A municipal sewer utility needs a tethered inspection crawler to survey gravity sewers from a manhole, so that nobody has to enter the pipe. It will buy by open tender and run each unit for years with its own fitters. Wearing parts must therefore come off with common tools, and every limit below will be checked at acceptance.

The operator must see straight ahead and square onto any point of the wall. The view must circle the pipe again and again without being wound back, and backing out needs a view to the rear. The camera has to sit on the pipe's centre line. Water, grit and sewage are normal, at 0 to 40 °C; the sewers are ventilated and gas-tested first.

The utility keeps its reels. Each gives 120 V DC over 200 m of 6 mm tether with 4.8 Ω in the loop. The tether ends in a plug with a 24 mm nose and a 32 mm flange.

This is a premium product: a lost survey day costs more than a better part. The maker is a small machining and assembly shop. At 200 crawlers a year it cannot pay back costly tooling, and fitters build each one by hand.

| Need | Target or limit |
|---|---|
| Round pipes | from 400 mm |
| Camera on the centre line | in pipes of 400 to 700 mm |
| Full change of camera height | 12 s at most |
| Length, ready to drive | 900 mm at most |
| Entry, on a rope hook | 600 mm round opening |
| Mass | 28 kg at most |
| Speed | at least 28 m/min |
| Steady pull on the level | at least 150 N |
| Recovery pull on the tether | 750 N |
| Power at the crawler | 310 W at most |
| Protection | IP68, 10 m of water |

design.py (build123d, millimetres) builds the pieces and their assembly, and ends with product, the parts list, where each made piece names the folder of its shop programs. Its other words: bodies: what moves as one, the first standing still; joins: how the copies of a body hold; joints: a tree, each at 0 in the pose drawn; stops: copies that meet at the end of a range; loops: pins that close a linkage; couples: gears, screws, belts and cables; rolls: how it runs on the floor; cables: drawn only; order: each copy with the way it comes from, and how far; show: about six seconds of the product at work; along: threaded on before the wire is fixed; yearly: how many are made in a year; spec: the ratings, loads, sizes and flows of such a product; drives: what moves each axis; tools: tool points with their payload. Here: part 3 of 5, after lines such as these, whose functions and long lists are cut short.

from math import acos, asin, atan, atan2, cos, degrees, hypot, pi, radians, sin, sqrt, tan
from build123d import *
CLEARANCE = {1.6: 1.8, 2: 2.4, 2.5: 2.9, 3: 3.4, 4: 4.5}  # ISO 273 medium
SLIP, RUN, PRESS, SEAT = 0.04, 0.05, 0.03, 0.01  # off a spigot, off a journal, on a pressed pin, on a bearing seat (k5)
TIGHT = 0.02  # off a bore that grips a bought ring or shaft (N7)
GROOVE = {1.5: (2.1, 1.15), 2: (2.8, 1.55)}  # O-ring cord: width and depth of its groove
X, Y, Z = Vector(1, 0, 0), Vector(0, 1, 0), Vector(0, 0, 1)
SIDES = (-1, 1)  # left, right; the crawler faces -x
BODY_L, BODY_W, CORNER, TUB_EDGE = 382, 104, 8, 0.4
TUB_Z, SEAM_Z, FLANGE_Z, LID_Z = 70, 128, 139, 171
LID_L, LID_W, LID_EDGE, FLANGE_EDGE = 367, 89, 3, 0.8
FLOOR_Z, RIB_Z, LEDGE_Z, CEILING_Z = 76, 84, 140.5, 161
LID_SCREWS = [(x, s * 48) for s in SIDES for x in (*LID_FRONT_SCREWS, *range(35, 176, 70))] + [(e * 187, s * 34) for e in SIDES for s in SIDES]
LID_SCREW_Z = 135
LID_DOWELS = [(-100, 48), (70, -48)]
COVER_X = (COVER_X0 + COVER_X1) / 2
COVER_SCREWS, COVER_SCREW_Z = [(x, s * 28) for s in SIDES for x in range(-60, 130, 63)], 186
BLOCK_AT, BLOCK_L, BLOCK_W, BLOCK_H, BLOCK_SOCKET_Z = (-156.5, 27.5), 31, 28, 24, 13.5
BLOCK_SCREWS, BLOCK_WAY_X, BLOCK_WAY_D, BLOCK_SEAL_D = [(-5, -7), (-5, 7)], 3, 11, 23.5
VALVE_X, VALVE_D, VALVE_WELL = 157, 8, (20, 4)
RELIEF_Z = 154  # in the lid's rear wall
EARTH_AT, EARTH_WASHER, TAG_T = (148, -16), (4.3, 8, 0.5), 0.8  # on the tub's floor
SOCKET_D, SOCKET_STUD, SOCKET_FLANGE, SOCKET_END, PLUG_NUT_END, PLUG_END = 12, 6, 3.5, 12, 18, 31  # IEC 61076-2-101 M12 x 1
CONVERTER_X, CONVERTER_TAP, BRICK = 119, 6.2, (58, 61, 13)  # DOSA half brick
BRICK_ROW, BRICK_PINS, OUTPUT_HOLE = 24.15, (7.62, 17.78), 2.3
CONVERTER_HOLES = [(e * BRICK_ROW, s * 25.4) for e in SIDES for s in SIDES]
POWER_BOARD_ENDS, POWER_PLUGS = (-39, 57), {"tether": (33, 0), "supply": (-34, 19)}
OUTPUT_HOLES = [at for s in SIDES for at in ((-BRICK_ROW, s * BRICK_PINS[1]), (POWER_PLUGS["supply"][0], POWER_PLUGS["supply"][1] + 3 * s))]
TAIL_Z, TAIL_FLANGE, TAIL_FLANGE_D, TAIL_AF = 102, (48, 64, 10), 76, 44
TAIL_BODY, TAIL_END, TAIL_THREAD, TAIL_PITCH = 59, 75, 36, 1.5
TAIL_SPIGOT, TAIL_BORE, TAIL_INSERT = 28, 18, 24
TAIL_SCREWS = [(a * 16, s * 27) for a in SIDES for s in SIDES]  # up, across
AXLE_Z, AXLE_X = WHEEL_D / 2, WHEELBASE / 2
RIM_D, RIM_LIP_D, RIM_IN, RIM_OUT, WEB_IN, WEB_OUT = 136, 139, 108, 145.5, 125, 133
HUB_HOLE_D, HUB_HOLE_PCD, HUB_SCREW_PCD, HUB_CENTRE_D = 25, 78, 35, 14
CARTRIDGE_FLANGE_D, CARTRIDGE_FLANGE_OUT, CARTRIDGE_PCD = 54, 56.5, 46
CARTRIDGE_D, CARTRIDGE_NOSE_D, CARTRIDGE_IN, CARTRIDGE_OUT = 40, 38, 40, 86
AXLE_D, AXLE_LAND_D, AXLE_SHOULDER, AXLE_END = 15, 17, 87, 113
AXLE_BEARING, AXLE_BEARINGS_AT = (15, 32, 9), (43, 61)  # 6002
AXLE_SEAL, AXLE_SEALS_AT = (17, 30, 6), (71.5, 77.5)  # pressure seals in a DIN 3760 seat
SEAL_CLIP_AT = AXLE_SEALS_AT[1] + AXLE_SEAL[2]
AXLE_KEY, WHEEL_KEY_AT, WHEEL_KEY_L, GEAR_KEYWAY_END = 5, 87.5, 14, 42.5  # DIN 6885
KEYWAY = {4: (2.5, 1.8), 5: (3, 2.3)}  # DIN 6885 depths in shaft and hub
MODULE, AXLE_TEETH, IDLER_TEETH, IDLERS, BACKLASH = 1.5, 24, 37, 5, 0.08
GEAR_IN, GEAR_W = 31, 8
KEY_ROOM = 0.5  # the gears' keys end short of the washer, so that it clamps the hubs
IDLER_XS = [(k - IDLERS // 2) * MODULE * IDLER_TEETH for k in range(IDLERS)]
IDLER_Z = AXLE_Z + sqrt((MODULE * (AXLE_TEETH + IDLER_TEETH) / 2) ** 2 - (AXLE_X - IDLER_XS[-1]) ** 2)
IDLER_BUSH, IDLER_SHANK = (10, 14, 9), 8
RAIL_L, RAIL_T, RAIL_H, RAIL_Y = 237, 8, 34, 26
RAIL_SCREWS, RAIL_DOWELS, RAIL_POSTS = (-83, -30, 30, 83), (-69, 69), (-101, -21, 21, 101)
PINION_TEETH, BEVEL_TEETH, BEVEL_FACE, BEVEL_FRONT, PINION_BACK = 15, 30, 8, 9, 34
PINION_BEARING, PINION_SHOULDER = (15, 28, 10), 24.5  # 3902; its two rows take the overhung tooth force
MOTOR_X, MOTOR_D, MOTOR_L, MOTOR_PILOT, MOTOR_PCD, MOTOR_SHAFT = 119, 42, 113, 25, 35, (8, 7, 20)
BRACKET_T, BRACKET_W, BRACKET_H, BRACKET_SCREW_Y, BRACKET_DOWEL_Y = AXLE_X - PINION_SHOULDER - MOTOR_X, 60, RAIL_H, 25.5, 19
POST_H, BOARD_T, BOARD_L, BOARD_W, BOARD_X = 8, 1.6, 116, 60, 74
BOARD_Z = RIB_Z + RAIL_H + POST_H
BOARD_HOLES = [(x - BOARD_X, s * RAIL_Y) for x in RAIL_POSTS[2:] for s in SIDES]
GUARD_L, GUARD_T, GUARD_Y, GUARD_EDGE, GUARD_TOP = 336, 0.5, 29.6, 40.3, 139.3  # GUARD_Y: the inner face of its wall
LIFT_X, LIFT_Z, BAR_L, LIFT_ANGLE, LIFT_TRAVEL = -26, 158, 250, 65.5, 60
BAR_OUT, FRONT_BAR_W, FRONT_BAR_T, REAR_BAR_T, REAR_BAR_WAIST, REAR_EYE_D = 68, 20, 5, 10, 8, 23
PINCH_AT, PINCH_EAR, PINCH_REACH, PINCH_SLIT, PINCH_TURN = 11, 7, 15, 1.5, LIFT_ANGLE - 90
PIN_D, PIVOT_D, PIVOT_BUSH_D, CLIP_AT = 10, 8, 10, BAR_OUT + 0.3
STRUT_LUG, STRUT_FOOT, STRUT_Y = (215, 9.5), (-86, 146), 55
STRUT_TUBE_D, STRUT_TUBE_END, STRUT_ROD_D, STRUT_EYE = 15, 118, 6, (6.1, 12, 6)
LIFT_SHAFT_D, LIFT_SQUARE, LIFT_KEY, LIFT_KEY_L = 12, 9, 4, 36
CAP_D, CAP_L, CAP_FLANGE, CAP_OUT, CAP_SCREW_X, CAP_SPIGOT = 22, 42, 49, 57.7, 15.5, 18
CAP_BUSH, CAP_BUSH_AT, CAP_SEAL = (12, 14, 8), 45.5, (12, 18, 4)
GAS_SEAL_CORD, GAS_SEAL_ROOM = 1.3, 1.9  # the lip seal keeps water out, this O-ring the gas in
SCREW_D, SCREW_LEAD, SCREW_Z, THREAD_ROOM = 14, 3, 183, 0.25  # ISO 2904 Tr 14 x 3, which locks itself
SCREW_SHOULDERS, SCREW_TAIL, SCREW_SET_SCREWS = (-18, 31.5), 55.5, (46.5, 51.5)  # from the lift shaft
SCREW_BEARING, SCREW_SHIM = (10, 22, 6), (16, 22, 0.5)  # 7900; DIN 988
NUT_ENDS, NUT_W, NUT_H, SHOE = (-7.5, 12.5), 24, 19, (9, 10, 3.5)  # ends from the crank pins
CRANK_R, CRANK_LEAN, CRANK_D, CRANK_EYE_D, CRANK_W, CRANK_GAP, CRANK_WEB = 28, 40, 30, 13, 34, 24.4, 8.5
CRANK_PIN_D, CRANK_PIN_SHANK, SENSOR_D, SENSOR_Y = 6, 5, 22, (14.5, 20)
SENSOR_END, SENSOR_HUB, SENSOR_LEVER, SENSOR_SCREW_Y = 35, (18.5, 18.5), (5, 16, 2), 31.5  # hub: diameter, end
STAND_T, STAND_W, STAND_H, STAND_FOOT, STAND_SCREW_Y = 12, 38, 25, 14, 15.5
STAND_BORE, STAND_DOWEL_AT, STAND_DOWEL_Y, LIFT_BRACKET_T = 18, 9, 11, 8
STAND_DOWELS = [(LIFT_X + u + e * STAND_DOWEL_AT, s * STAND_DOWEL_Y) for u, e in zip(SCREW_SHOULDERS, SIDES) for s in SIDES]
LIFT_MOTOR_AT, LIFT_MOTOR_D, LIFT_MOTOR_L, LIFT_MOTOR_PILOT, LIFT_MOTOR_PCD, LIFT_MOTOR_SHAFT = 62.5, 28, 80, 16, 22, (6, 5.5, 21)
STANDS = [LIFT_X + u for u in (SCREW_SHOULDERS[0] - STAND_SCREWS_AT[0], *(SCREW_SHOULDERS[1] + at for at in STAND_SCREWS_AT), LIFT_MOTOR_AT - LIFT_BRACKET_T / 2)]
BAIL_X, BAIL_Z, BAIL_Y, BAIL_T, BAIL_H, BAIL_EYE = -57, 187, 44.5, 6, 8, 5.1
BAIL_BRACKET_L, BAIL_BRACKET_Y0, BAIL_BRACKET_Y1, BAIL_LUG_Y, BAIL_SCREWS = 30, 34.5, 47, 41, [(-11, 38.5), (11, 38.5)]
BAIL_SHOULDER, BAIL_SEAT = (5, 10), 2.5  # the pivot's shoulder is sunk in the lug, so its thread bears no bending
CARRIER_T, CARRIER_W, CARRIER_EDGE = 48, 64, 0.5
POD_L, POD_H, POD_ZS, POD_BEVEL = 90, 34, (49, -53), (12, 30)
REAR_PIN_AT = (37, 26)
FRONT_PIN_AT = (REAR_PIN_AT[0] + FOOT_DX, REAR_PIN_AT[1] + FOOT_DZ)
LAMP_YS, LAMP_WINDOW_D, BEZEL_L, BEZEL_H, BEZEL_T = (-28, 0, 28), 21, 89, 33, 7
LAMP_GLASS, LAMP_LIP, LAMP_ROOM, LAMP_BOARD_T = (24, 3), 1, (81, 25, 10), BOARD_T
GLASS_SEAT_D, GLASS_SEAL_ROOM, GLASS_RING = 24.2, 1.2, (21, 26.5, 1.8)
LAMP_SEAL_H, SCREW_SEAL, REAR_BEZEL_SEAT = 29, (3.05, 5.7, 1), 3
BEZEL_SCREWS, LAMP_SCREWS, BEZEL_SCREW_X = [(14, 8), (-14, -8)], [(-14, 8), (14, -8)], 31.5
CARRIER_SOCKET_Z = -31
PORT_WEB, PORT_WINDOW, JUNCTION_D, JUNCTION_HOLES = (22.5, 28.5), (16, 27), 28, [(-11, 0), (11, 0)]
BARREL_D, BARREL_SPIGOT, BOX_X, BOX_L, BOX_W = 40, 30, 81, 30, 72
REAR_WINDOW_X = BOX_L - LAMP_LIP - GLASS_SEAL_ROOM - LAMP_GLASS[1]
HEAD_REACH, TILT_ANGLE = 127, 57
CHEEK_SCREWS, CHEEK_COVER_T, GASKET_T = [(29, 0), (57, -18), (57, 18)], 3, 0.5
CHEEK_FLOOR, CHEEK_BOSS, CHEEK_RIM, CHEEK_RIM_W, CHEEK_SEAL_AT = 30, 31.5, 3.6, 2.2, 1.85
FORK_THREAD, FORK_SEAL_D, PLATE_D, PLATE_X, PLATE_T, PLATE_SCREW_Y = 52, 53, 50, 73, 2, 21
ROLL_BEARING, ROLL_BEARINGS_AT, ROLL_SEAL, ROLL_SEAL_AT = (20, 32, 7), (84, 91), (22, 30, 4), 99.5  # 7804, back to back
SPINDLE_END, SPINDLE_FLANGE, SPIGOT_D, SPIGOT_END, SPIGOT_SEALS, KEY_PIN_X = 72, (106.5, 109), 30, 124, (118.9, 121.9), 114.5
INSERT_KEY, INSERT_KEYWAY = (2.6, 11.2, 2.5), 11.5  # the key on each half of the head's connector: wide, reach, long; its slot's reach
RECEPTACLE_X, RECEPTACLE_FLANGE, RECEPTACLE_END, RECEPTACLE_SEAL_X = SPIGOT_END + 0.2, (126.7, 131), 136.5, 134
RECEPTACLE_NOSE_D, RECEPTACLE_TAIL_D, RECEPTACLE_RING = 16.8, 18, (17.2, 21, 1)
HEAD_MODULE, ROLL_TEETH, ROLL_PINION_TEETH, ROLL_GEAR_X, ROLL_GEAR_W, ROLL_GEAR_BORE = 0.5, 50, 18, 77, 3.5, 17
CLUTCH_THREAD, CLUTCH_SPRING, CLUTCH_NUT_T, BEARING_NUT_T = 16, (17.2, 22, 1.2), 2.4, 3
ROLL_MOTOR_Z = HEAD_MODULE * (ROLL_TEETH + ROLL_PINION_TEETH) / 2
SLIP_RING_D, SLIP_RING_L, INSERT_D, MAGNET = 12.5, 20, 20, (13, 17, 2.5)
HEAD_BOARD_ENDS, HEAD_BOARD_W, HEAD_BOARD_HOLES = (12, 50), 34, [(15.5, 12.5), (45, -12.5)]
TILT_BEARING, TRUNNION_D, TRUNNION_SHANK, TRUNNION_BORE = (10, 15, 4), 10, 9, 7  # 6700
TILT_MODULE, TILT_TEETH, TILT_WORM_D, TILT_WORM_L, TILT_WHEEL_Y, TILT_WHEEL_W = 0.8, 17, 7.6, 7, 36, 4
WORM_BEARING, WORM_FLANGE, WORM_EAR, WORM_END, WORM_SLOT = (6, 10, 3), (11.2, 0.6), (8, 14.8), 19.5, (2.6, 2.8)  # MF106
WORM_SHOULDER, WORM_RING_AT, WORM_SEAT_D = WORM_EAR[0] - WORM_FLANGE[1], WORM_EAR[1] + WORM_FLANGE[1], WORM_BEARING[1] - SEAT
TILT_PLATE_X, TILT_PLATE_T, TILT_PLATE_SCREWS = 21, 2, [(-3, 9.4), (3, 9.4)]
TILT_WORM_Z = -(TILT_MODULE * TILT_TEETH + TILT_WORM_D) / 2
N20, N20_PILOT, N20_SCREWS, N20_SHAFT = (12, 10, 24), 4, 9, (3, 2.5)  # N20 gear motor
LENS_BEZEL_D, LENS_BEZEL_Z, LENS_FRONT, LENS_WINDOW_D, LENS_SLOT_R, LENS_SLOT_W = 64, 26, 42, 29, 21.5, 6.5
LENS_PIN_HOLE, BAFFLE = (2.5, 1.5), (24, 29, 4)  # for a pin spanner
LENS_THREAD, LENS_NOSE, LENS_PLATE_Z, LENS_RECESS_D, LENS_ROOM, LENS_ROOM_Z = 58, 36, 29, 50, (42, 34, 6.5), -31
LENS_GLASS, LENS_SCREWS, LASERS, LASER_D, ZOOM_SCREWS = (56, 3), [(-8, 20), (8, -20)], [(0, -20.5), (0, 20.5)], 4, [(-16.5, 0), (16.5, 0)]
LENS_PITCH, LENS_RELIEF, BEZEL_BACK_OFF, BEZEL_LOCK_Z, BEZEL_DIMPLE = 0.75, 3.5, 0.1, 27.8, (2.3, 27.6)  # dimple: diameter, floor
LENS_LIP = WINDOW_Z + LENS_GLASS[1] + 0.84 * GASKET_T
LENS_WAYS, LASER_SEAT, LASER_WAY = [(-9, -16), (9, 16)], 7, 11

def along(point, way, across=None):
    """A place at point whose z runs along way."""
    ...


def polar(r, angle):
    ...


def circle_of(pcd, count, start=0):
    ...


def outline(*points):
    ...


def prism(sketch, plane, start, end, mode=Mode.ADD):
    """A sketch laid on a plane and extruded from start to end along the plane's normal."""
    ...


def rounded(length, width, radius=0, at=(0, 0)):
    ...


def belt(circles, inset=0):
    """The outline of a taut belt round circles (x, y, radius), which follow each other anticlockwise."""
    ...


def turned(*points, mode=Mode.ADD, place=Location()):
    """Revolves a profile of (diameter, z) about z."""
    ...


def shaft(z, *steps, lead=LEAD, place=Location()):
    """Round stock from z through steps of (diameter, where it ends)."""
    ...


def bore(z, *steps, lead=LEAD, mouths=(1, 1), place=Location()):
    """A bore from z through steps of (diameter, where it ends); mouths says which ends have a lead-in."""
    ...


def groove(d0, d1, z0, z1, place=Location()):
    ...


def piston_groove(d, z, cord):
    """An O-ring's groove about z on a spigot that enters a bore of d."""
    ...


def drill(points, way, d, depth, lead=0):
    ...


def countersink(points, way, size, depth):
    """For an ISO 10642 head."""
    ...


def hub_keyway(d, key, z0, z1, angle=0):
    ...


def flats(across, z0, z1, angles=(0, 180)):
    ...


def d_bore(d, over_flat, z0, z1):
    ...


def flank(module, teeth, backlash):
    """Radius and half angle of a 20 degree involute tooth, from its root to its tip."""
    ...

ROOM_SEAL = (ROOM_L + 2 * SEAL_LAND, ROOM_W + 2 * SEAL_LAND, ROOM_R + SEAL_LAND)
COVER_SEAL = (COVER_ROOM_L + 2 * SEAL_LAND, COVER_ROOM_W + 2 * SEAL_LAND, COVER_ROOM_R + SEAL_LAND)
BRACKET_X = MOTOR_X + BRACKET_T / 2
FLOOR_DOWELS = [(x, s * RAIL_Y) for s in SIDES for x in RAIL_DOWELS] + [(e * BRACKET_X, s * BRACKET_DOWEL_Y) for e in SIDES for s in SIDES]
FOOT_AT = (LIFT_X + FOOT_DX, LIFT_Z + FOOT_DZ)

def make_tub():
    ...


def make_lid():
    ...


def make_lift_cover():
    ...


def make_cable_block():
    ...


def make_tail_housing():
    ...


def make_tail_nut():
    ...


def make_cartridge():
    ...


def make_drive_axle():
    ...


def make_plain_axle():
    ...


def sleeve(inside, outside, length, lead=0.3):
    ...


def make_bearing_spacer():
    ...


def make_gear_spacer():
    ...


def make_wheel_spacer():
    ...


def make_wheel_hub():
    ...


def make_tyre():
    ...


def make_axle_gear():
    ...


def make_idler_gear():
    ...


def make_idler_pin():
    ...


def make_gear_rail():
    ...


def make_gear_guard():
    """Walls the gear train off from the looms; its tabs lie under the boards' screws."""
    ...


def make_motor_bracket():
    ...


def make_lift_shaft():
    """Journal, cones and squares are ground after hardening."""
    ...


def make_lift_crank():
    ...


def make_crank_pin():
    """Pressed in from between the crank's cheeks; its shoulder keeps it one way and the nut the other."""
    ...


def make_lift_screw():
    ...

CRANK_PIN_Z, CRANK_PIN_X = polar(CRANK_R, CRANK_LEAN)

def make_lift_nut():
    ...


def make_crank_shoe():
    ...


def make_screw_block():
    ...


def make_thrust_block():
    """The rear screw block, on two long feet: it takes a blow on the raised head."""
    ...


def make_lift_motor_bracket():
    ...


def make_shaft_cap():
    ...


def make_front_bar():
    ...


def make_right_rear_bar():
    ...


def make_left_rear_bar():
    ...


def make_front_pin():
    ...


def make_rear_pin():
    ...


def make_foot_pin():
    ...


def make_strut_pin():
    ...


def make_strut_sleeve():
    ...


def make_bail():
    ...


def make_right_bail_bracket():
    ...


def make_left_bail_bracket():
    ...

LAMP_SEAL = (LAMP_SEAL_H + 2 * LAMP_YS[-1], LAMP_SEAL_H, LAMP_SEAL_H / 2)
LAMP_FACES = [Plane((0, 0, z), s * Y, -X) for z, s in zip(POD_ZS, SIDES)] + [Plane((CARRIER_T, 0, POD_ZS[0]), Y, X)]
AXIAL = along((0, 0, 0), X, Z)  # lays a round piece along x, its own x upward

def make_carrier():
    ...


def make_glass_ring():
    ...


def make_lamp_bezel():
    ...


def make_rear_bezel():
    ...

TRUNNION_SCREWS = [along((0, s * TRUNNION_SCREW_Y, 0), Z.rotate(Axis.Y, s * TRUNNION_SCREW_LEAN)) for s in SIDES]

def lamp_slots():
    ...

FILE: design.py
def make_lens_bezel():
    """Screwed to its shoulder, then eased by less than a quarter turn until its lock screw finds a dimple: the slots then stand over
    lamps and lasers, and the window's O-ring is squeezed by 14 to 27%."""
    with BuildPart() as part:
        shaft(LENS_BEZEL_Z, (LENS_BEZEL_D, LENS_FRONT), lead=0.8)
        bore(LENS_BEZEL_Z, (LENS_THREAD + 0.4, LENS_BEZEL_Z + LENS_RELIEF), (LENS_THREAD, LENS_NOSE), (LENS_THREAD - LENS_PITCH, LENS_LIP),
             (LENS_WINDOW_D, LENS_FRONT), lead=0.3)
        groove(LENS_THREAD - 2, LENS_THREAD + 0.4, LENS_NOSE - 1, LENS_NOSE + 1.5)
        prism(lamp_slots(), Plane.XY, LENS_LIP, LENS_FRONT, Mode.SUBTRACT)
        drill([(x, y, LENS_FRONT) for x, y in circle_of(2 * LENS_SLOT_R, 2, 135)], -Z, *LENS_PIN_HOLE)
        drill([(0, LENS_BEZEL_D / 2, BEZEL_LOCK_Z)], -Y, 2, 4)  # M2
    return part.part


def make_lens_plate():
    with BuildPart() as plate:
        shaft(0, (LENS_RECESS_D - 0.4, PLATE_T), lead=0)
        drill([(0, 0, 0)], Z, 25, PLATE_T)
        drill([(x, y, 0) for x, y in LASERS], Z, LASER_D + 0.5, PLATE_T)
        drill([(x, y, 0) for x, y in LENS_SCREWS], Z, CLEARANCE[2], PLATE_T)
        drill([(x, y, 0) for x, y in LENS_WAYS], Z, 6, PLATE_T)  # ways for the leads of lamp ring and lasers
        countersink([(x, y, PLATE_T) for x, y in ZOOM_SCREWS], -Z, 2, PLATE_T)
    return plate.part


def make_window_gasket():
    """Black, over the bezel's whole back, so that no lamp light is thrown inward."""
    with BuildPart() as gasket:
        add(sleeve(LENS_WINDOW_D, LENS_GLASS[0], GASKET_T, lead=0))
        prism(lamp_slots(), Plane.XY, 0, GASKET_T, Mode.SUBTRACT)
    return gasket.part


def make_light_baffle():
    return sleeve(*BAFFLE, lead=0)


# ================================================================ circuit boards
def body_board():
    with BuildPart() as board:
        prism(rounded(BOARD_L, BOARD_W, 2), Plane.XY, 0, BOARD_T)
        drill([(x, y, 0) for x, y in BOARD_HOLES], Z, 3.2, BOARD_T)
    return board.part


def make_drive_board():
    return body_board()


def make_control_board():
    return body_board()


def make_lamp_board():
    with BuildPart() as board:
        prism(rounded(LAMP_ROOM[0] - 0.6, LAMP_ROOM[1] - 0.6, (LAMP_ROOM[1] - 0.6) / 2), Plane.XY, 0, LAMP_BOARD_T)
        drill([(x, y, 0) for x, y in BEZEL_SCREWS + LAMP_SCREWS], Z, 3.2, LAMP_BOARD_T)
    return board.part


def make_power_board():
    front, rear = POWER_BOARD_ENDS
    with BuildPart() as board:
        prism(rounded(rear - front, BRICK[1], 2, ((front + rear) / 2, 0)), Plane.XY, 0, BOARD_T)
        drill([(x, y, 0) for x, y in CONVERTER_HOLES], Z, 3.2, BOARD_T)
        drill([(x, y, 0) for x, y in OUTPUT_HOLES], Z, OUTPUT_HOLE, BOARD_T)
    return board.part


def make_junction_board():
    with BuildPart() as board:
        shaft(0, (JUNCTION_D, BOARD_T), lead=0)
        drill([(x, y, 0) for x, y in JUNCTION_HOLES], Z, 3.2, BOARD_T)
    return board.part


def make_head_board():
    front, rear = HEAD_BOARD_ENDS
    with BuildPart() as board:
        prism(rounded(rear - front, HEAD_BOARD_W, 2, ((front + rear) / 2, 0)), Plane.XY, 0, BOARD_T)
        drill([(x, y, 0) for x, y in HEAD_BOARD_HOLES], Z, 2.2, BOARD_T)
        drill([(*CHEEK_SCREWS[0], 0)], Z, 9, BOARD_T)
    return board.part


def make_ring_board():
    with BuildPart() as board:
        shaft(0, (LENS_RECESS_D - 0.4, BOARD_T), lead=0)
        drill([(0, 0, 0)], Z, 26, BOARD_T)
        drill([(x, y, 0) for x, y in LASERS], Z, LASER_D + 0.3, BOARD_T)
        drill([(x, y, 0) for x, y in LENS_SCREWS], Z, 2.2, BOARD_T)
    return board.part


# ================================================================ bought parts
CAP_HEAD = {2: (3.8, 1.5), 2.5: (4.5, 2), 3: (5.5, 2.5), 4: (7, 3), 8: (13, 6)}  # ISO 4762 head and socket
PAN_HEAD = {1.6: (3.2, 1.3), 2: (4, 1.6), 3: (5.6, 2.4)}  # ISO 7045
BUTTON_HEAD = {4: (7.6, 2.2, 2.5), 5: (9.5, 2.75, 3)}  # ISO 7380


def hexagon(across, z0, z1, mode=Mode.ADD):
    with BuildSketch(mode=Mode.PRIVATE) as sketch:
        RegularPolygon(across / 2, 6, major_radius=False)
    prism(sketch.sketch, Plane.XY, z0, z1, mode)


def shank(d, length):
    return (0, -length), (0.8 * d, -length), (d, 0.1 * d - length)


def cap_screw(d, length):
    head, key = CAP_HEAD[d]
    with BuildPart() as screw:
        turned(*shank(d, length), (d, 0), (head, 0), (head, 0.9 * d), (head - 0.2 * d, d), (0, d))
        hexagon(key, 0.45 * d, d, Mode.SUBTRACT)
    return screw.part


def sunk_screw(d, length):
    with BuildPart() as screw:
        turned(*shank(d, length), (d, -0.62 * d), (2.24 * d, 0), (0, 0))
        hexagon(0.65 * d, -0.44 * d, 0, Mode.SUBTRACT)
    return screw.part


def pan_screw(d, length):
    head, high = PAN_HEAD[d]
    with BuildPart() as screw:
        turned(*shank(d, length), (d, 0), (head, 0), (head, 0.45 * high), (0.6 * head, high), (0, high))
        for size in ((0.55 * head, 0.2 * d), (0.2 * d, 0.55 * head)):
            prism(rounded(*size), Plane.XY, 0.4 * high, high, Mode.SUBTRACT)
    return screw.part


def button_screw(d, length):
    head, high, key = BUTTON_HEAD[d]
    with BuildPart() as screw:
        turned(*shank(d, length), (d, 0), (head, 0), (head, 0.15 * high), (0.85 * head, 0.55 * high), (0.45 * head, high), (0, high))
        hexagon(key, 0.4 * high, high, Mode.SUBTRACT)
    return screw.part


def set_screw(d, length):
    with BuildPart() as screw:
        turned(*shank(d, length), (d, 0), (0, 0))
        hexagon(d / 2, -0.4 * d, 0, Mode.SUBTRACT)
    return screw.part


def rod(z, *steps, lead=0.3, hole=0):
    with BuildPart() as part:
        shaft(z, *steps, lead=lead)
        if hole:
            bore(z, (hole, steps[-1][1]), lead=0)
    return part.part


def shoulder_screw():
    d, length = BAIL_SHOULDER
    with BuildPart() as screw:
        shaft(-4, (4, 0), (d - TIGHT, length), (8, length + 3), lead=0.2)
        hexagon(2.5, length + 1, length + 3, Mode.SUBTRACT)
    return screw.part


def standoff():
    with BuildPart() as post:
        hexagon(5.5, 0, POST_H)
        turned(*shank(3, 5), (3, 0), (0, 0))
        drill([(0, 0, POST_H)], -Z, 3, 6)
    return post.part


def clutch_nut():
    with BuildPart() as nut:
        hexagon(19, -CLUTCH_NUT_T, 0)
        drill([(0, 0, 0)], -Z, CLUTCH_THREAD, CLUTCH_NUT_T)
    return nut.part


def o_ring(mean_d, cord):
    with BuildPart() as ring:
        Torus(mean_d / 2, cord / 2)
    return ring.part


def piston_ring(d, cord):
    return o_ring(d - GROOVE[cord][1], cord)


def laid_ring(shape, cord):
    """An O-ring laid along the edge of a sketch."""
    track = shape.wire()
    with BuildPart() as ring:
        with BuildSketch(Plane(track @ 0, z_dir=track % 0)):
            Circle(cord / 2)
        sweep(path=track)
    return ring.part


def cord_ring(length, width, radius, cord):
    return laid_ring(rounded(length, width, radius), cord)


def snap_ring():
    with BuildPart() as ring:
        Torus(WORM_BEARING[0] / 2, 0.4, major_angle=330)
    return ring.part


def bearing(bore_d, outside, width):
    """Inner and outer ring."""
    split = bore_d + 0.32 * (outside - bore_d)
    return sleeve(bore_d, split, width, 0.2), sleeve(split + 0.1, outside, width, 0.2)


def flanged_bearing():
    inner, plain = bearing(*WORM_BEARING)
    with BuildPart() as outer:
        add(plain)
        add(sleeve(WORM_BEARING[1] - 1, *WORM_FLANGE, 0))
    return inner, outer.part


def lip_seal(d, outside, width):
    """Its open side is toward +z."""
    h = outside - d
    with BuildPart() as seal:
        turned((d + 0.2 * h, 0), (outside - 0.06 * h, 0), (outside, 0.1 * width), (outside, width), (d + 0.75 * h, width), (d + 0.72 * h, 0.3 * width),
               (d + 0.36 * h, 0.3 * width), (d + 0.4 * h, 0.92 * width), (d + 0.2 * h, 0.95 * width), (d, 0.72 * width))
    return seal.part


def circlip(inside, outside, thick, gap):
    with BuildPart() as clip:
        turned((inside, 0), (outside, 0), (outside, thick), (inside, thick))
        prism(rounded(outside, gap, at=(outside / 2, 0)), Plane.XY, 0, thick, Mode.SUBTRACT)
    return clip.part


def key(d, size, length, round_ends=False):
    """A DIN 6885 key as it lies in a shaft of d, from z = 0."""
    floor = d / 2 - KEYWAY[size][0]
    with BuildPart() as part:
        prism(rounded(size, length, size / 2 * round_ends, (0, length / 2)), Plane.YZ, floor, floor + size)
    return part.part


def bevel_teeth(teeth, mate, front, hub_d, back):
    """A straight bevel gear whose cone's apex is the origin."""
    cone, far = atan(teeth / mate), MODULE * hypot(teeth, mate) / 2
    near, virtual = 1 - BEVEL_FACE / far, teeth / cos(cone)
    tip, root = ((MODULE * (teeth + 2 * h * cos(cone)), far * cos(cone) - MODULE * h * sin(cone)) for h in (1, -1.7))
    turned((0, front), (root[0] * near, front), (tip[0] * near, tip[1] * near), tip, root, (hub_d, root[1] + 0.5), (hub_d, back), (0, back))
    side = [(r, 180 / virtual - a) for r, a in flank(MODULE, virtual, 2 * BACKLASH)]
    side.append((side[-1][0] + 1, side[-1][1]))
    gap = outline(*[polar(r, a) for r, a in side], *[polar(r, -a) for r, a in side[::-1]]).face()
    heel = Plane((0, 0, far / cos(cone)), (cos(cone), 0, -sin(cone)), (sin(cone), 0, cos(cone))) * gap
    cutter = Solid.make_loft([heel.transform_geometry(Matrix([[f, 0, 0, 0], [0, f, 0, 0], [0, 0, f, 0]])).outer_wire() for f in (near - 0.1, 1.06)], ruled=True)
    with PolarLocations(0, teeth):
        add(cutter, mode=Mode.SUBTRACT)


def bevel_wheel():
    with BuildPart() as gear:
        bevel_teeth(BEVEL_TEETH, PINION_TEETH, BEVEL_FRONT, 26, GEAR_IN)
        bore(BEVEL_FRONT, (AXLE_D, GEAR_IN))
        hub_keyway(AXLE_D, AXLE_KEY, BEVEL_FRONT, GEAR_IN)
    return gear.part


def bevel_pinion():
    with BuildPart() as gear:
        bevel_teeth(PINION_TEETH, BEVEL_TEETH, 16.2, 18, PINION_SHOULDER)
        shaft(PINION_SHOULDER - 1, (PINION_BEARING[0] + SEAT, PINION_BACK))
        d_bore(MOTOR_SHAFT[0] + RUN, MOTOR_SHAFT[1] + RUN, 10, PINION_BACK)
    return gear.part


def gear_motor(d, length, pilot, pcd, size, shaft_d):
    """Planetary gearbox and motor; the face is z = 0."""
    with BuildPart() as motor:
        shaft(-length, (d - 0.4, -0.41 * length), (d, 0), (pilot - SLIP, 2))
        drill([(0, 0, 2)], -Z, shaft_d + 0.06, 12)
        drill([(x, y, 0) for x, y in circle_of(pcd, 4, 45)], -Z, size, 2 * size + 1)
    return motor.part


def motor_shaft(d, over_flat, length, inside=10):
    with BuildPart() as part:
        shaft(-inside + 0.05, (d, length), lead=0.2)
        flats(2 * over_flat - d, 0.3 * inside, length, (0,))
    return part.part


def micro_motor():
    wide, thick, long = N20
    with BuildPart() as motor:
        shaft(-long, (wide, -9), lead=0)
        prism(rounded(thick, wide + 1), Plane.XY, -long, 0, Mode.INTERSECT)
        prism(rounded(thick, wide), Plane.XY, -9, 0)
        shaft(-long - 1.2, (N20_PILOT - SLIP, 0.8), lead=0)
        for s in SIDES:
            prism(rounded(1.5, 0.4, at=(0, s * N20_SCREWS / 2)), Plane.XY, -long - 1.5, -long)  # solder tags
        drill([(0, 0, 0.8)], -Z, N20_SHAFT[0] + 0.06, 4.8)
        drill([(0, s * N20_SCREWS / 2, 0) for s in SIDES], -Z, 1.6, 2.6)
    return motor.part

STRUT_HEAD = Vector(LIFT_X, 0, LIFT_Z) + Vector(-STRUT_LUG[0], 0, -STRUT_LUG[1]).rotate(Axis.Y, LIFT_ANGLE)
STRUT_WAY = Vector(STRUT_FOOT[0], 0, STRUT_FOOT[1]) - STRUT_HEAD


def strut_eye(toward):
    hole, outside, thick = STRUT_EYE
    prism(rounded(outside + 10, outside, outside / 2, (5 * toward, 0)), Plane.XY, -thick / 2, thick / 2)
    drill([(0, 0, -thick)], Z, hole, 2 * thick)


def strut_tube():
    with BuildPart() as tube:
        strut_eye(1)
        shaft(11, (STRUT_TUBE_D, STRUT_TUBE_END), lead=1, place=AXIAL)
        groove(STRUT_TUBE_D - 1, STRUT_TUBE_D + 1, STRUT_TUBE_END - 12, STRUT_TUBE_END - 10, AXIAL)
        drill([(STRUT_TUBE_END, 0, 0)], -X, STRUT_ROD_D + 0.1, 85)
    return tube.part


def strut_rod():
    with BuildPart() as part:
        strut_eye(-1)
        shaft(-114, (STRUT_ROD_D, -10), lead=0, place=AXIAL)
    return part.part


def cable_socket():
    with BuildPart() as socket:
        shaft(-SOCKET_STUD, (SOCKET_D, SOCKET_END), lead=0.6)
        hexagon(14, 0, SOCKET_FLANGE)
    return socket.part


def knurl(d, count, z0, z1):
    drill([(x, y, z0) for x, y in circle_of(d + 0.6, count)], Z, 1.4, z1 - z0)


def plug_nut():
    with BuildPart() as nut:
        shaft(SOCKET_FLANGE + 1, (14.5, PLUG_NUT_END))
        drill([(0, 0, 0)], Z, SOCKET_D, SOCKET_END)
        knurl(14.5, 20, SOCKET_END - 2, PLUG_NUT_END)
    return nut.part


def plug_boot():
    with BuildPart() as boot:
        turned((0, PLUG_NUT_END), (13.5, PLUG_NUT_END), (13.5, PLUG_NUT_END + 6), (8.5, PLUG_END), (0, PLUG_END))
    return boot.part


def ring_terminal():
    with BuildPart() as terminal:
        prism(belt([(0, 0, 4), (9, 0, 2)]), Plane.XY, 0, TAG_T)
        shaft(7, (4.4, 17), place=along((0, 0, 2.3), X))
        drill([(0, 0, 0)], Z, EARTH_WASHER[0], TAG_T)
    return terminal.part


def roll_sensor():
    with BuildPart() as sensor:
        prism(rounded(8.5, 7, 1, (1.25, 0)), Plane.XY, -4.5, 0)
        drill([(0, 0, 0)], -Z, 2, 3.5)
    return sensor.part


def lift_sensor():
    """Its lever turns the case to set the end switches; a set screw in the lid then locks the spigot."""
    wide, reach, thick = SENSOR_LEVER
    with BuildPart() as case:
        shaft(SENSOR_Y[0], (SENSOR_D, SENSOR_Y[1]), (CAP_SPIGOT - SLIP, SENSOR_END), lead=0.3)
        prism(rounded(wide, reach, 1, (0, -reach / 2)), Plane.XY, SENSOR_Y[1] - thick, SENSOR_Y[1])
        bore(SENSOR_Y[0], (SENSOR_HUB[0] + 0.1, SENSOR_HUB[1] + 0.05), (15.1, SENSOR_END), lead=0)
    return case.part


def lift_sensor_rotor():
    with BuildPart() as rotor:
        add(rod(SENSOR_Y[0], SENSOR_HUB, (15, SENSOR_END), hole=LIFT_SHAFT_D))
        hub_keyway(LIFT_SHAFT_D, LIFT_KEY, SENSOR_Y[0], LIFT_KEY_L / 2 + 0.1, -90)
    return rotor.part


def insert_key(z):
    wide, reach, long = INSERT_KEY
    prism(rounded(6, wide - SLIP, (wide - SLIP) / 2, (3 - reach, 0)), Plane.XY, z, z + long)


def head_plug():
    with BuildPart() as plug:
        shaft(SPIGOT_END - 10, (INSERT_D - 0.1, SPIGOT_END), lead=0.3)
        insert_key(SPIGOT_END - INSERT_KEY[2] - 0.3)
    return plug.part


def head_receptacle():
    front, back = RECEPTACLE_FLANGE
    with BuildPart() as receptacle:
        shaft(RECEPTACLE_X, (RECEPTACLE_NOSE_D, front), (RECEPTACLE_TAIL_D - 0.1, RECEPTACLE_END), lead=0.3)
        shaft(front, (INSERT_D - 0.1, back), lead=0)
        piston_groove(RECEPTACLE_TAIL_D, RECEPTACLE_SEAL_X, 1.5)
        insert_key(front)
    return receptacle.part


def tether_plug():
    with BuildPart() as plug:
        shaft(-12, (TAIL_INSERT - 2 * SLIP, 0), (32, 4), (TAIL_INSERT, 27), (12, 40), lead=0.8)
        piston_groove(TAIL_INSERT, -5, 1.5)
    return plug.part


def fill_valve():
    with BuildPart() as valve:
        shaft(-8, (VALVE_D, 0), (10, 9), lead=1)
        hexagon(13, 0, 4)
        hexagon(4, 6, 9, Mode.SUBTRACT)
    return valve.part


def relief_valve():
    with BuildPart() as valve:
        shaft(-5.5, (VALVE_D, 0), (10, 7), lead=0.8)
        hexagon(11, 0, 4)
    return valve.part


def head_valve():
    with BuildPart() as valve:
        shaft(-4, (5, 0), (10.5, 10), lead=0.8)
        knurl(10.5, 12, 3, 10)
    return valve.part


def converter():
    with BuildPart() as brick:
        prism(rounded(*BRICK[:2], 2), Plane.XY, -BRICK[2], 0)
        drill([(x, y, 0) for x, y in CONVERTER_HOLES], -Z, CLEARANCE[3], BRICK[2])
    return brick.part


def lamp_lens():
    with BuildPart() as lens:
        turned((8, 0), (11, 0), (17, 5), (20, 9), (20, 10), (0, 10), (0, 4), (8, 4))
    return lens.part


def zoom_module():
    with BuildPart() as camera:
        prism(rounded(38, 30, 2), Plane.XY, -58, 0)
        shaft(0, (24, 6.5))
        drill([(0, 0, 6.5)], -Z, 19, 1.5, 1)
        drill([(x, y, 0) for x, y in ZOOM_SCREWS], -Z, 2, 5)
    return camera.part


# ================================================================ places
def up(z):
    return Pos(0, 0, z)


def spin(angle):
    return Rot(0, 0, angle)


def meshing(phase, teeth, mate, dx, dy):
    """Where a tooth of the mate stands, which lies at dx, dy from a gear that has a tooth at phase."""
    toward = degrees(atan2(dy, dx))
    return round(toward + 180 - 180 / mate - (phase - toward) * teeth / mate, 6) % (360 / mate)


FLIP = Rot(180, 0, 0)
HALVES = [Location(), spin(180)]  # the right drive is the left one turned about z
TRAIN = [(-AXLE_X, AXLE_Z, AXLE_TEETH)] + [(x, IDLER_Z, IDLER_TEETH) for x in IDLER_XS] + [(AXLE_X, AXLE_Z, AXLE_TEETH)]
PHASES = [60]
for (x0, z0, teeth0), (x1, z1, teeth1) in zip(TRAIN, TRAIN[1:]):
    PHASES.append(meshing(PHASES[-1], teeth0, teeth1, x1 - x0, z1 - z0))
PHASES[-1] -= 360 / AXLE_TEETH
STATIONS = [along((x, 0, z), -Y, X) for x, z, _ in TRAIN]
SEATS = [half * STATIONS[k] for half in HALVES for k in (0, -1)]  # left front, left rear, right rear, right front
AXLES = [half * STATIONS[k] * spin(PHASES[k]) for half in HALVES for k in (0, -1)]
IDLER_PLACES = [half * STATIONS[k] * spin(PHASES[k]) for half in HALVES for k in range(1, IDLERS + 1)]
MOTORS = [half * along((-MOTOR_X, 0, AXLE_Z), -X, Y) for half in HALVES]
PINIONS = [half * along((-AXLE_X, 0, AXLE_Z), X, Y) for half in HALVES]
TAIL = along((BODY_L / 2, 0, TAIL_Z), X, Z)
BLOCK = Pos(*BLOCK_AT, LID_Z)
BLOCK_SOCKET = BLOCK * along((BLOCK_L / 2, 0, BLOCK_SOCKET_Z), X, Y)
BOARDS = [half * Pos(BOARD_X, 0, BOARD_Z) for half in HALVES]  # drive, control
CONVERTER = Pos(CONVERTER_X, 0, CEILING_Z)
POWER_BOARD = CONVERTER * up(-BRICK[2]) * FLIP
EARTH = Pos(*EARTH_AT, RIB_Z)
BAR_WAY = (-X).rotate(Axis.Y, LIFT_ANGLE)
LIFT = along((LIFT_X, 0, LIFT_Z), -Y, BAR_WAY)
LIFT_HUB = along((LIFT_X, 0, LIFT_Z), Y, -Z)
CRANK = LIFT_HUB * spin(CRANK_LEAN - 180)
CRANK_PINS = [along((LIFT_X + CRANK_PIN_X, 0, LIFT_Z + CRANK_PIN_Z), s * Y, X) for s in SIDES]
LIFT_ENDS = [along((LIFT_X, 0, LIFT_Z), s * Y, X) for s in SIDES]
SCREW_AXIS = along((LIFT_X, 0, SCREW_Z), X, Z)
SCREW_BLOCKS = [SCREW_AXIS * up(SCREW_SHOULDERS[0]) * FLIP, SCREW_AXIS * up(SCREW_SHOULDERS[1])]
LIFT_MOTOR_FACE = SCREW_AXIS * up(LIFT_MOTOR_AT) * FLIP
REAR_BARS = [LIFT * up(-s * (BAR_OUT - REAR_BAR_T)) for s in SIDES]
CARRIER = Pos(Vector(LIFT_X, 0, LIFT_Z) + BAR_WAY * BAR_L - Vector(REAR_PIN_AT[0], 0, REAR_PIN_AT[1]))
FOOT_PINS, STRUT_PINS = ([along((x, 0, z), s * Y, X) for s in SIDES] for x, z in (FOOT_AT, STRUT_FOOT))
FRONT_PINS, REAR_PINS = ([CARRIER * along((x, 0, z), s * Y, X) for s in SIDES] for x, z in (FRONT_PIN_AT, REAR_PIN_AT))
STRUT_LUGS = [along(STRUT_HEAD, s * Y, X) for s in SIDES]
STRUTS = [along(STRUT_HEAD + Y * s * STRUT_Y, Y, STRUT_WAY) for s in SIDES]
LAMPS = [CARRIER * face.location for face in LAMP_FACES]  # upper, lower, rear
LAMP_BOARD_TOP = LAMP_BOARD_T - LAMP_ROOM[2]
BEZEL_HEADS = [CARRIER * along((BEZEL_SCREW_X, y, pod + z), X) for pod in POD_ZS for y, z in BEZEL_SCREWS]
REAR_BEZEL_HEADS = [LAMPS[2] * Pos(y, z, REAR_BEZEL_SEAT + SCREW_SEAL[2]) for y, z in LAMP_SCREWS]
PORT = CARRIER * AXIAL
JUNCTION = CARRIER * along((PORT_WEB[0], 0, 0), -X, -Y)
REAR_WINDOW = PORT * up(BOX_X + REAR_WINDOW_X)
CARRIER_SOCKET = CARRIER * along((CARRIER_T, 0, CARRIER_SOCKET_Z), X, Y)
HEAD = CARRIER * Pos(-HEAD_REACH, 0, 0)
ROLL = HEAD * AXIAL
ROLL_MOTOR = ROLL * Pos(ROLL_MOTOR_Z, 0, PLATE_X)
ROLL_PINION = ROLL_MOTOR * spin(180 / ROLL_PINION_TEETH)
KEEPER_SEAT = ROLL * up(ROLL_BEARINGS_AT[0]) * FLIP
CHEEKS = [HEAD * along((0, 0, 0), s * Y, X) for s in SIDES]
HEAD_BOARD = CHEEKS[1] * up(CHEEK_BOSS)
TILT_MOTOR_X = TILT_PLATE_X + TILT_PLATE_T
TILT_MOTOR = HEAD * along((TILT_MOTOR_X, -TILT_WHEEL_Y, TILT_WORM_Z), -X, -Y)
TILT_WORM = HEAD * along((0, -TILT_WHEEL_Y, TILT_WORM_Z), -X, Z)
WORM_SEATS = [TILT_WORM * up(-WORM_SHOULDER) * FLIP, TILT_WORM * up(-WORM_RING_AT)]
LENS = HEAD * Rot(0, TILT_ANGLE - 90, 0)
TRUNNION_SEATS = [LENS * along((0, 0, 0), s * Y, screw.z_axis.direction) for s, screw in zip(SIDES, TRUNNION_SCREWS)]
RING_BOARD = LENS * up(LENS_PLATE_Z + PLATE_T)

if __name__ == "__main__":
    axle_rings, pinion_rings, screw_rings, roll_rings, tilt_rings = (bearing(*size) for size in (AXLE_BEARING, PINION_BEARING, SCREW_BEARING, ROLL_BEARING, TILT_BEARING))
    worm_rings = flanged_bearing()
    face_seal = -GROOVE[1.5][1] / 2

    def each(places, piece, offset=Location()):
        return [place * offset * piece for place in places]

    def pattern(places, points, z):
        return [place * Pos(x, y, z) for place in places for x, y in points]

    lamp_windows = pattern(LAMPS, [(y, 0) for y in LAMP_YS], GLASS_RING[2])
    assembly = Compound(children=[
        Location() * make_tub(),  # Tub-1
        Location() * make_lid(),  # Lid-1
        up(SEAM_Z - GROOVE[2][1] / 2) * cord_ring(*ROOM_SEAL, 2),  # Lid seal-1
        *each(pattern(HALVES[:1], LID_SCREWS, LID_SCREW_Z), cap_screw(3, 12)),  # Lid screw
        *each(pattern(HALVES[:1], LID_DOWELS, SEAM_Z - 5), rod(0, (3, 8))),  # Lid dowel
        Location() * make_lift_cover(),  # Lift cover-1
        Pos(COVER_X, 0, LID_Z - GROOVE[2][1] / 2) * cord_ring(*COVER_SEAL, 2),  # Cover seal-1
        *each(pattern(HALVES[:1], COVER_SCREWS, COVER_SCREW_Z), cap_screw(3, 20)),  # Cover screw
        BLOCK * make_cable_block(),  # Cable block-1
        BLOCK * up(-face_seal) * o_ring(BLOCK_SEAL_D, 1.5),  # Block seal-1
        *each(pattern([BLOCK], BLOCK_SCREWS, CEILING_Z - LID_Z), cap_screw(3, 16), FLIP),  # Block screw
        *each([BLOCK_SOCKET, CARRIER_SOCKET], cable_socket()),  # Cable socket
        *each([BLOCK_SOCKET, CARRIER_SOCKET], plug_nut()),  # Cable plug
        *each([BLOCK_SOCKET, CARRIER_SOCKET], plug_boot()),  # Plug boot
        Pos(VALVE_X, 0, LID_Z - VALVE_WELL[1]) * fill_valve(),  # Body fill valve-1
        along((LID_L / 2, 0, RELIEF_Z), X, Y) * relief_valve(),  # Body relief valve-1
        CONVERTER * converter(),  # Converter-1
        POWER_BOARD * make_power_board(),  # Power board-1
        *each(pattern([POWER_BOARD], CONVERTER_HOLES, BOARD_T), cap_screw(3, 20)),  # Converter screw
        EARTH * ring_terminal(),  # Earth terminal-1
        EARTH * up(TAG_T) * sleeve(*EARTH_WASHER, 0),  # Earth washer-1
        EARTH * up(TAG_T + EARTH_WASHER[2]) * cap_screw(4, 8),  # Earth screw-1
        TAIL * make_tail_housing(),  # Tail housing-1
        TAIL * up(-5) * piston_ring(TAIL_SPIGOT, 2),  # Tail seal-1
        *each(pattern([TAIL], TAIL_SCREWS, TAIL_FLANGE[2]), cap_screw(4, 16)),  # Tail screw
        TAIL * up(TAIL_END - 24) * rod(0, (TAIL_INSERT - 0.1, 12)),  # Tether socket-1
        TAIL * up(TAIL_END) * tether_plug(),  # Tether plug-1
        TAIL * up(TAIL_END - 5) * piston_ring(TAIL_INSERT, 1.5),  # Plug seal-1
        TAIL * make_tail_nut(),  # Tail nut-1
        BOARDS[0] * make_drive_board(),  # Drive board-1
        BOARDS[1] * make_control_board(),  # Control board-1
        *each(pattern(BOARDS, BOARD_HOLES, -POST_H), standoff()),  # Board post
        *each(HALVES, make_gear_guard()),  # Gear guard
        *each(pattern(BOARDS, BOARD_HOLES, BOARD_T + GUARD_T), pan_screw(3, 6)),  # Board screw

        *each(HALVES, make_gear_rail(), Pos(0, -RAIL_Y, RIB_Z)),  # Gear rail
        *each(pattern(HALVES, [(x, -RAIL_Y) for x in RAIL_SCREWS], RIB_Z + RAIL_H), cap_screw(4, 40)),  # Rail screw
        *each(pattern(HALVES[:1], FLOOR_DOWELS, RIB_Z - 7), rod(0, (4, 12))),  # Floor dowel
        *each(IDLER_PLACES, make_idler_pin(), up(RAIL_Y + RAIL_T / 2)),  # Idler pin
        *each(IDLER_PLACES, make_idler_gear(), up(GEAR_IN)),  # Idler gear
        *each(IDLER_PLACES, sleeve(*IDLER_BUSH), up(RAIL_Y + RAIL_T / 2 + 0.1)),  # Idler bush
        *each(HALVES, make_motor_bracket(), Pos(-BRACKET_X, 0, RIB_Z)),  # Motor bracket
        *each(pattern(HALVES, [(-BRACKET_X, s * BRACKET_SCREW_Y) for s in SIDES], RIB_Z + BRACKET_H), cap_screw(4, 40)),  # Bracket screw
        *each(MOTORS, gear_motor(MOTOR_D, MOTOR_L, MOTOR_PILOT, MOTOR_PCD, 4, MOTOR_SHAFT[0])),  # Drive motor
        *each(MOTORS, motor_shaft(*MOTOR_SHAFT)),  # Drive motor shaft
        *each(pattern(MOTORS, circle_of(MOTOR_PCD, 4, 45), BRACKET_T), button_screw(4, 20)),  # Drive motor screw
        *each(PINIONS, bevel_pinion()),  # Bevel pinion
        *each(PINIONS, pinion_rings[0], up(PINION_SHOULDER)),  # Pinion bearing inner
        *each(PINIONS, pinion_rings[1], up(PINION_SHOULDER)),  # Pinion bearing outer
        *each(AXLES[::2], bevel_wheel()),  # Bevel wheel

        *each(SEATS, make_cartridge()),  # Cartridge
        *each(SEATS, piston_ring(CARTRIDGE_D, 2), up(47.5)),  # Cartridge seal
        *each(pattern(SEATS, circle_of(CARTRIDGE_PCD, 4, 45), CARTRIDGE_FLANGE_OUT), sunk_screw(3, 10)),  # Cartridge screw
        *each([seat * up(z) for seat in SEATS for z in AXLE_BEARINGS_AT], axle_rings[0]),  # Axle bearing inner
        *each([seat * up(z) for seat in SEATS for z in AXLE_BEARINGS_AT], axle_rings[1]),  # Axle bearing outer
        *each(SEATS, circlip(28, 33.7, 1.2, 6), up(AXLE_BEARINGS_AT[0] - 1.2)),  # Bearing circlip
        *each([seat * way for seat in SEATS for way in (up(AXLE_SEALS_AT[1]) * FLIP, up(AXLE_SEALS_AT[1]))], lip_seal(*AXLE_SEAL)),  # Axle seal
        *each(SEATS, circlip(26, 31.4, 1.2, 6), up(SEAL_CLIP_AT)),  # Seal circlip
        *each(AXLES[::2], make_drive_axle()),  # Drive axle
        *each(AXLES[1::2], make_plain_axle()),  # Plain axle
        *each(AXLES, make_bearing_spacer(), up(AXLE_BEARINGS_AT[0] + AXLE_BEARING[2])),  # Bearing spacer
        *each(AXLES, make_gear_spacer(), up(GEAR_IN + GEAR_W)),  # Gear spacer
        *each(AXLES, make_axle_gear(), up(GEAR_IN)),  # Axle gear
        *each(AXLES[::2], key(AXLE_D, AXLE_KEY, GEAR_IN + GEAR_W - BEVEL_FRONT - KEY_ROOM), up(BEVEL_FRONT + KEY_ROOM)),  # Long key
        *each(AXLES[1::2], key(AXLE_D, AXLE_KEY, GEAR_W - KEY_ROOM), up(GEAR_IN + KEY_ROOM)),  # Short key
        *each([place * up(z) for place, z in zip(AXLES, 2 * (BEVEL_FRONT, GEAR_IN))], sleeve(5.3, 20, 1.5, 0), FLIP),  # Gear washer
        *each([place * up(z - 1.5) for place, z in zip(AXLES, 2 * (BEVEL_FRONT, GEAR_IN))], button_screw(5, 10), FLIP),  # Gear screw
        *each(AXLES, key(AXLE_D, AXLE_KEY, WHEEL_KEY_L, True), up(WHEEL_KEY_AT)),  # Wheel key
        *each(AXLES, make_wheel_spacer()),  # Wheel spacer
        *each(AXLES, sleeve(8.4, 24, 2, 0), up(AXLE_END)),  # Wheel washer
        *each(AXLES, cap_screw(8, 12), up(AXLE_END + 2)),  # Wheel screw
        *each(AXLES, make_wheel_hub()),  # Wheel hub
        *each(AXLES, make_tyre()),  # Tyre
        *each(pattern(AXLES, circle_of(HUB_SCREW_PCD, 3), WEB_OUT - 4), cap_screw(4, 12)),  # Hub screw

        LIFT_HUB * make_lift_shaft(),  # Lift shaft-1
        LIFT_HUB * up(-LIFT_KEY_L / 2) * key(LIFT_SHAFT_D, LIFT_KEY, LIFT_KEY_L, True),  # Lift key-1
        CRANK * make_lift_crank(),  # Lift crank-1
        *each(CRANK_PINS, make_crank_pin()),  # Crank pin
        *each(CRANK_PINS, make_crank_shoe(), up(NUT_W / 2 - SHOE[2] + 0.1)),  # Crank shoe
        SCREW_AXIS * up(CRANK_PIN_X) * make_lift_nut(),  # Lift nut-1
        SCREW_AXIS * make_lift_screw(),  # Lift screw-1
        *each([SCREW_AXIS * along((LIFT_MOTOR_SHAFT[1] - LIFT_MOTOR_SHAFT[0] / 2 + 3, 0, z), X) for z in SCREW_SET_SCREWS], set_screw(3, 3)),  # Lift set screw
        *each(pattern(HALVES[:1], STAND_DOWELS, LID_Z - 5), rod(0, (3, 8))),  # Stand dowel
        SCREW_BLOCKS[0] * make_screw_block(),  # Screw block-1
        SCREW_BLOCKS[1] * make_thrust_block(),  # Thrust block-1
        *each(SCREW_BLOCKS, sleeve(*SCREW_SHIM, 0), up(SCREW_BEARING[2])),  # Screw shim
        *each(SCREW_BLOCKS, screw_rings[0]),  # Screw bearing inner
        *each(SCREW_BLOCKS, screw_rings[1]),  # Screw bearing outer
        LIFT_MOTOR_FACE * make_lift_motor_bracket(),  # Lift motor bracket-1
        *each([Pos(x, s * STAND_SCREW_Y, LID_Z + STAND_FOOT) for x in STANDS for s in SIDES], cap_screw(3, 20)),  # Stand screw
        LIFT_MOTOR_FACE * gear_motor(LIFT_MOTOR_D, LIFT_MOTOR_L, LIFT_MOTOR_PILOT, LIFT_MOTOR_PCD, 3, LIFT_MOTOR_SHAFT[0]),  # Lift motor-1
        LIFT_MOTOR_FACE * motor_shaft(*LIFT_MOTOR_SHAFT),  # Lift motor shaft-1
        *each(pattern([LIFT_MOTOR_FACE], circle_of(LIFT_MOTOR_PCD, 4, 45), LIFT_BRACKET_T), cap_screw(3, 12)),  # Lift motor screw
        LIFT_ENDS[0] * lift_sensor(),  # Lift sensor-1
        LIFT_ENDS[0] * lift_sensor_rotor(),  # Lift sensor rotor-1
        along((LIFT_X, -SENSOR_SCREW_Y, LIFT_Z), -Z) * up((CAP_SPIGOT - SLIP) / 2 + 8) * set_screw(4, 8),  # Sensor screw-1
        *each(LIFT_ENDS, make_shaft_cap()),  # Shaft cap
        *each(LIFT_ENDS, piston_ring(CAP_SPIGOT, 1.5), up(LID_W / 2 - 4)),  # Cap seal
        *each(LIFT_ENDS, o_ring(sum(CAP_BUSH[:2]) / 2, GAS_SEAL_CORD), up(CAP_BUSH_AT - GAS_SEAL_ROOM / 2)),  # Gas seal
        *each(LIFT_ENDS, sleeve(*CAP_BUSH, 0.2), up(CAP_BUSH_AT)),  # Shaft bush
        *each(LIFT_ENDS, lip_seal(*CAP_SEAL), up(CAP_BUSH_AT + CAP_BUSH[2])),  # Shaft seal
        *each(pattern(LIFT_ENDS, [(s * CAP_SCREW_X, 0) for s in SIDES], CAP_FLANGE), cap_screw(3, 10)),  # Cap screw
        REAR_BARS[0] * make_left_rear_bar(),  # Left rear bar-1
        REAR_BARS[1] * make_right_rear_bar(),  # Right rear bar-1
        *each([bar * spin(PINCH_TURN) * along((PINCH_EAR, -PINCH_AT, -s * REAR_BAR_T / 2), X) for bar, s in zip(REAR_BARS, SIDES)], cap_screw(3, 14)),  # Pinch screw
        *each([along((FOOT_AT[0], s * (BAR_OUT - FRONT_BAR_T), FOOT_AT[1]), s * Y, BAR_WAY) for s in SIDES], make_front_bar()),  # Front bar
        *each(FOOT_PINS + FRONT_PINS, sleeve(PIVOT_D, PIVOT_BUSH_D, FRONT_BAR_T, 0.2), up(BAR_OUT - FRONT_BAR_T)),  # Front bush
        *each(REAR_PINS, sleeve(PIVOT_D, PIVOT_BUSH_D, REAR_BAR_T, 0.2), up(BAR_OUT - REAR_BAR_T)),  # Rear bush
        *each(FOOT_PINS, make_foot_pin()),  # Foot pin
        *each(FRONT_PINS, make_front_pin()),  # Front pin
        *each(REAR_PINS, make_rear_pin()),  # Rear pin
        *each(FOOT_PINS + FRONT_PINS + REAR_PINS, circlip(6, 12, 0.7, 5.2), up(CLIP_AT + 0.02)),  # Pivot clip
        *each(STRUTS, strut_tube()),  # Gas spring tube
        *each(STRUTS, strut_rod(), Pos(STRUT_WAY.length, 0, 0)),  # Gas spring rod
        *each(STRUT_PINS, make_strut_pin()),  # Strut pin
        *each(STRUT_PINS, circlip(4, 9, 0.7, 3.3), up(STRUT_Y + STRUT_EYE[2] / 2 + 0.22)),  # Strut clip
        *each(STRUT_LUGS, make_strut_sleeve()),  # Strut sleeve
        *each(STRUT_LUGS, cap_screw(4, 16), up(BAR_OUT - REAR_BAR_T + REAR_BAR_WAIST)),  # Strut screw
        Pos(BAIL_X, 0, BAIL_Z) * make_bail(),  # Bail-1
        Pos(BAIL_X, 0, LID_Z) * make_left_bail_bracket(),  # Left bail bracket-1
        Pos(BAIL_X, 0, LID_Z) * make_right_bail_bracket(),  # Right bail bracket-1
        *each([Pos(BAIL_X + x, s * y, BAIL_Z - BAIL_H / 2 - 5) for s in SIDES for x, y in BAIL_SCREWS], cap_screw(3, 12)),  # Bail bracket screw
        *each([along((BAIL_X, s * (BAIL_LUG_Y - BAIL_SEAT), BAIL_Z), s * Y) for s in SIDES], shoulder_screw()),  # Bail pivot

        CARRIER * make_carrier(),  # Carrier-1
        *each(LAMPS, make_lamp_board(), up(-LAMP_ROOM[2])),  # Lamp board
        *each(pattern(LAMPS[:2], [(-y, z) for y, z in LAMP_SCREWS], LAMP_BOARD_TOP), pan_screw(3, 6)),  # Lamp board screw
        *each(pattern(LAMPS[2:], LAMP_SCREWS, LAMP_BOARD_TOP), standoff()),  # Lamp post
        *each(pattern(LAMPS, [(y, 0) for y in LAMP_YS], LAMP_BOARD_TOP), lamp_lens()),  # Lamp lens
        *each(lamp_windows, rod(0, LAMP_GLASS)),  # Lamp glass
        *each(lamp_windows + [REAR_WINDOW], o_ring(LAMP_WINDOW_D + 1.5, 1.5), up(LAMP_GLASS[1] + GLASS_SEAL_ROOM / 2)),  # Glass seal

        *each(lamp_windows, make_glass_ring(), FLIP),  # Glass ring
        *each(LAMPS, cord_ring(*LAMP_SEAL, 1.5), up(face_seal)),  # Lamp seal
        *each(LAMPS[:2], make_lamp_bezel()),  # Lamp bezel
        *each(BEZEL_HEADS, cap_screw(3, 35)),  # Bezel screw
        LAMPS[2] * make_rear_bezel(),  # Rear bezel-1
        *each(REAR_BEZEL_HEADS, cap_screw(3, 8)),  # Rear bezel screw
        *each(BEZEL_HEADS + REAR_BEZEL_HEADS, sleeve(*SCREW_SEAL, 0), FLIP),  # Screw seal
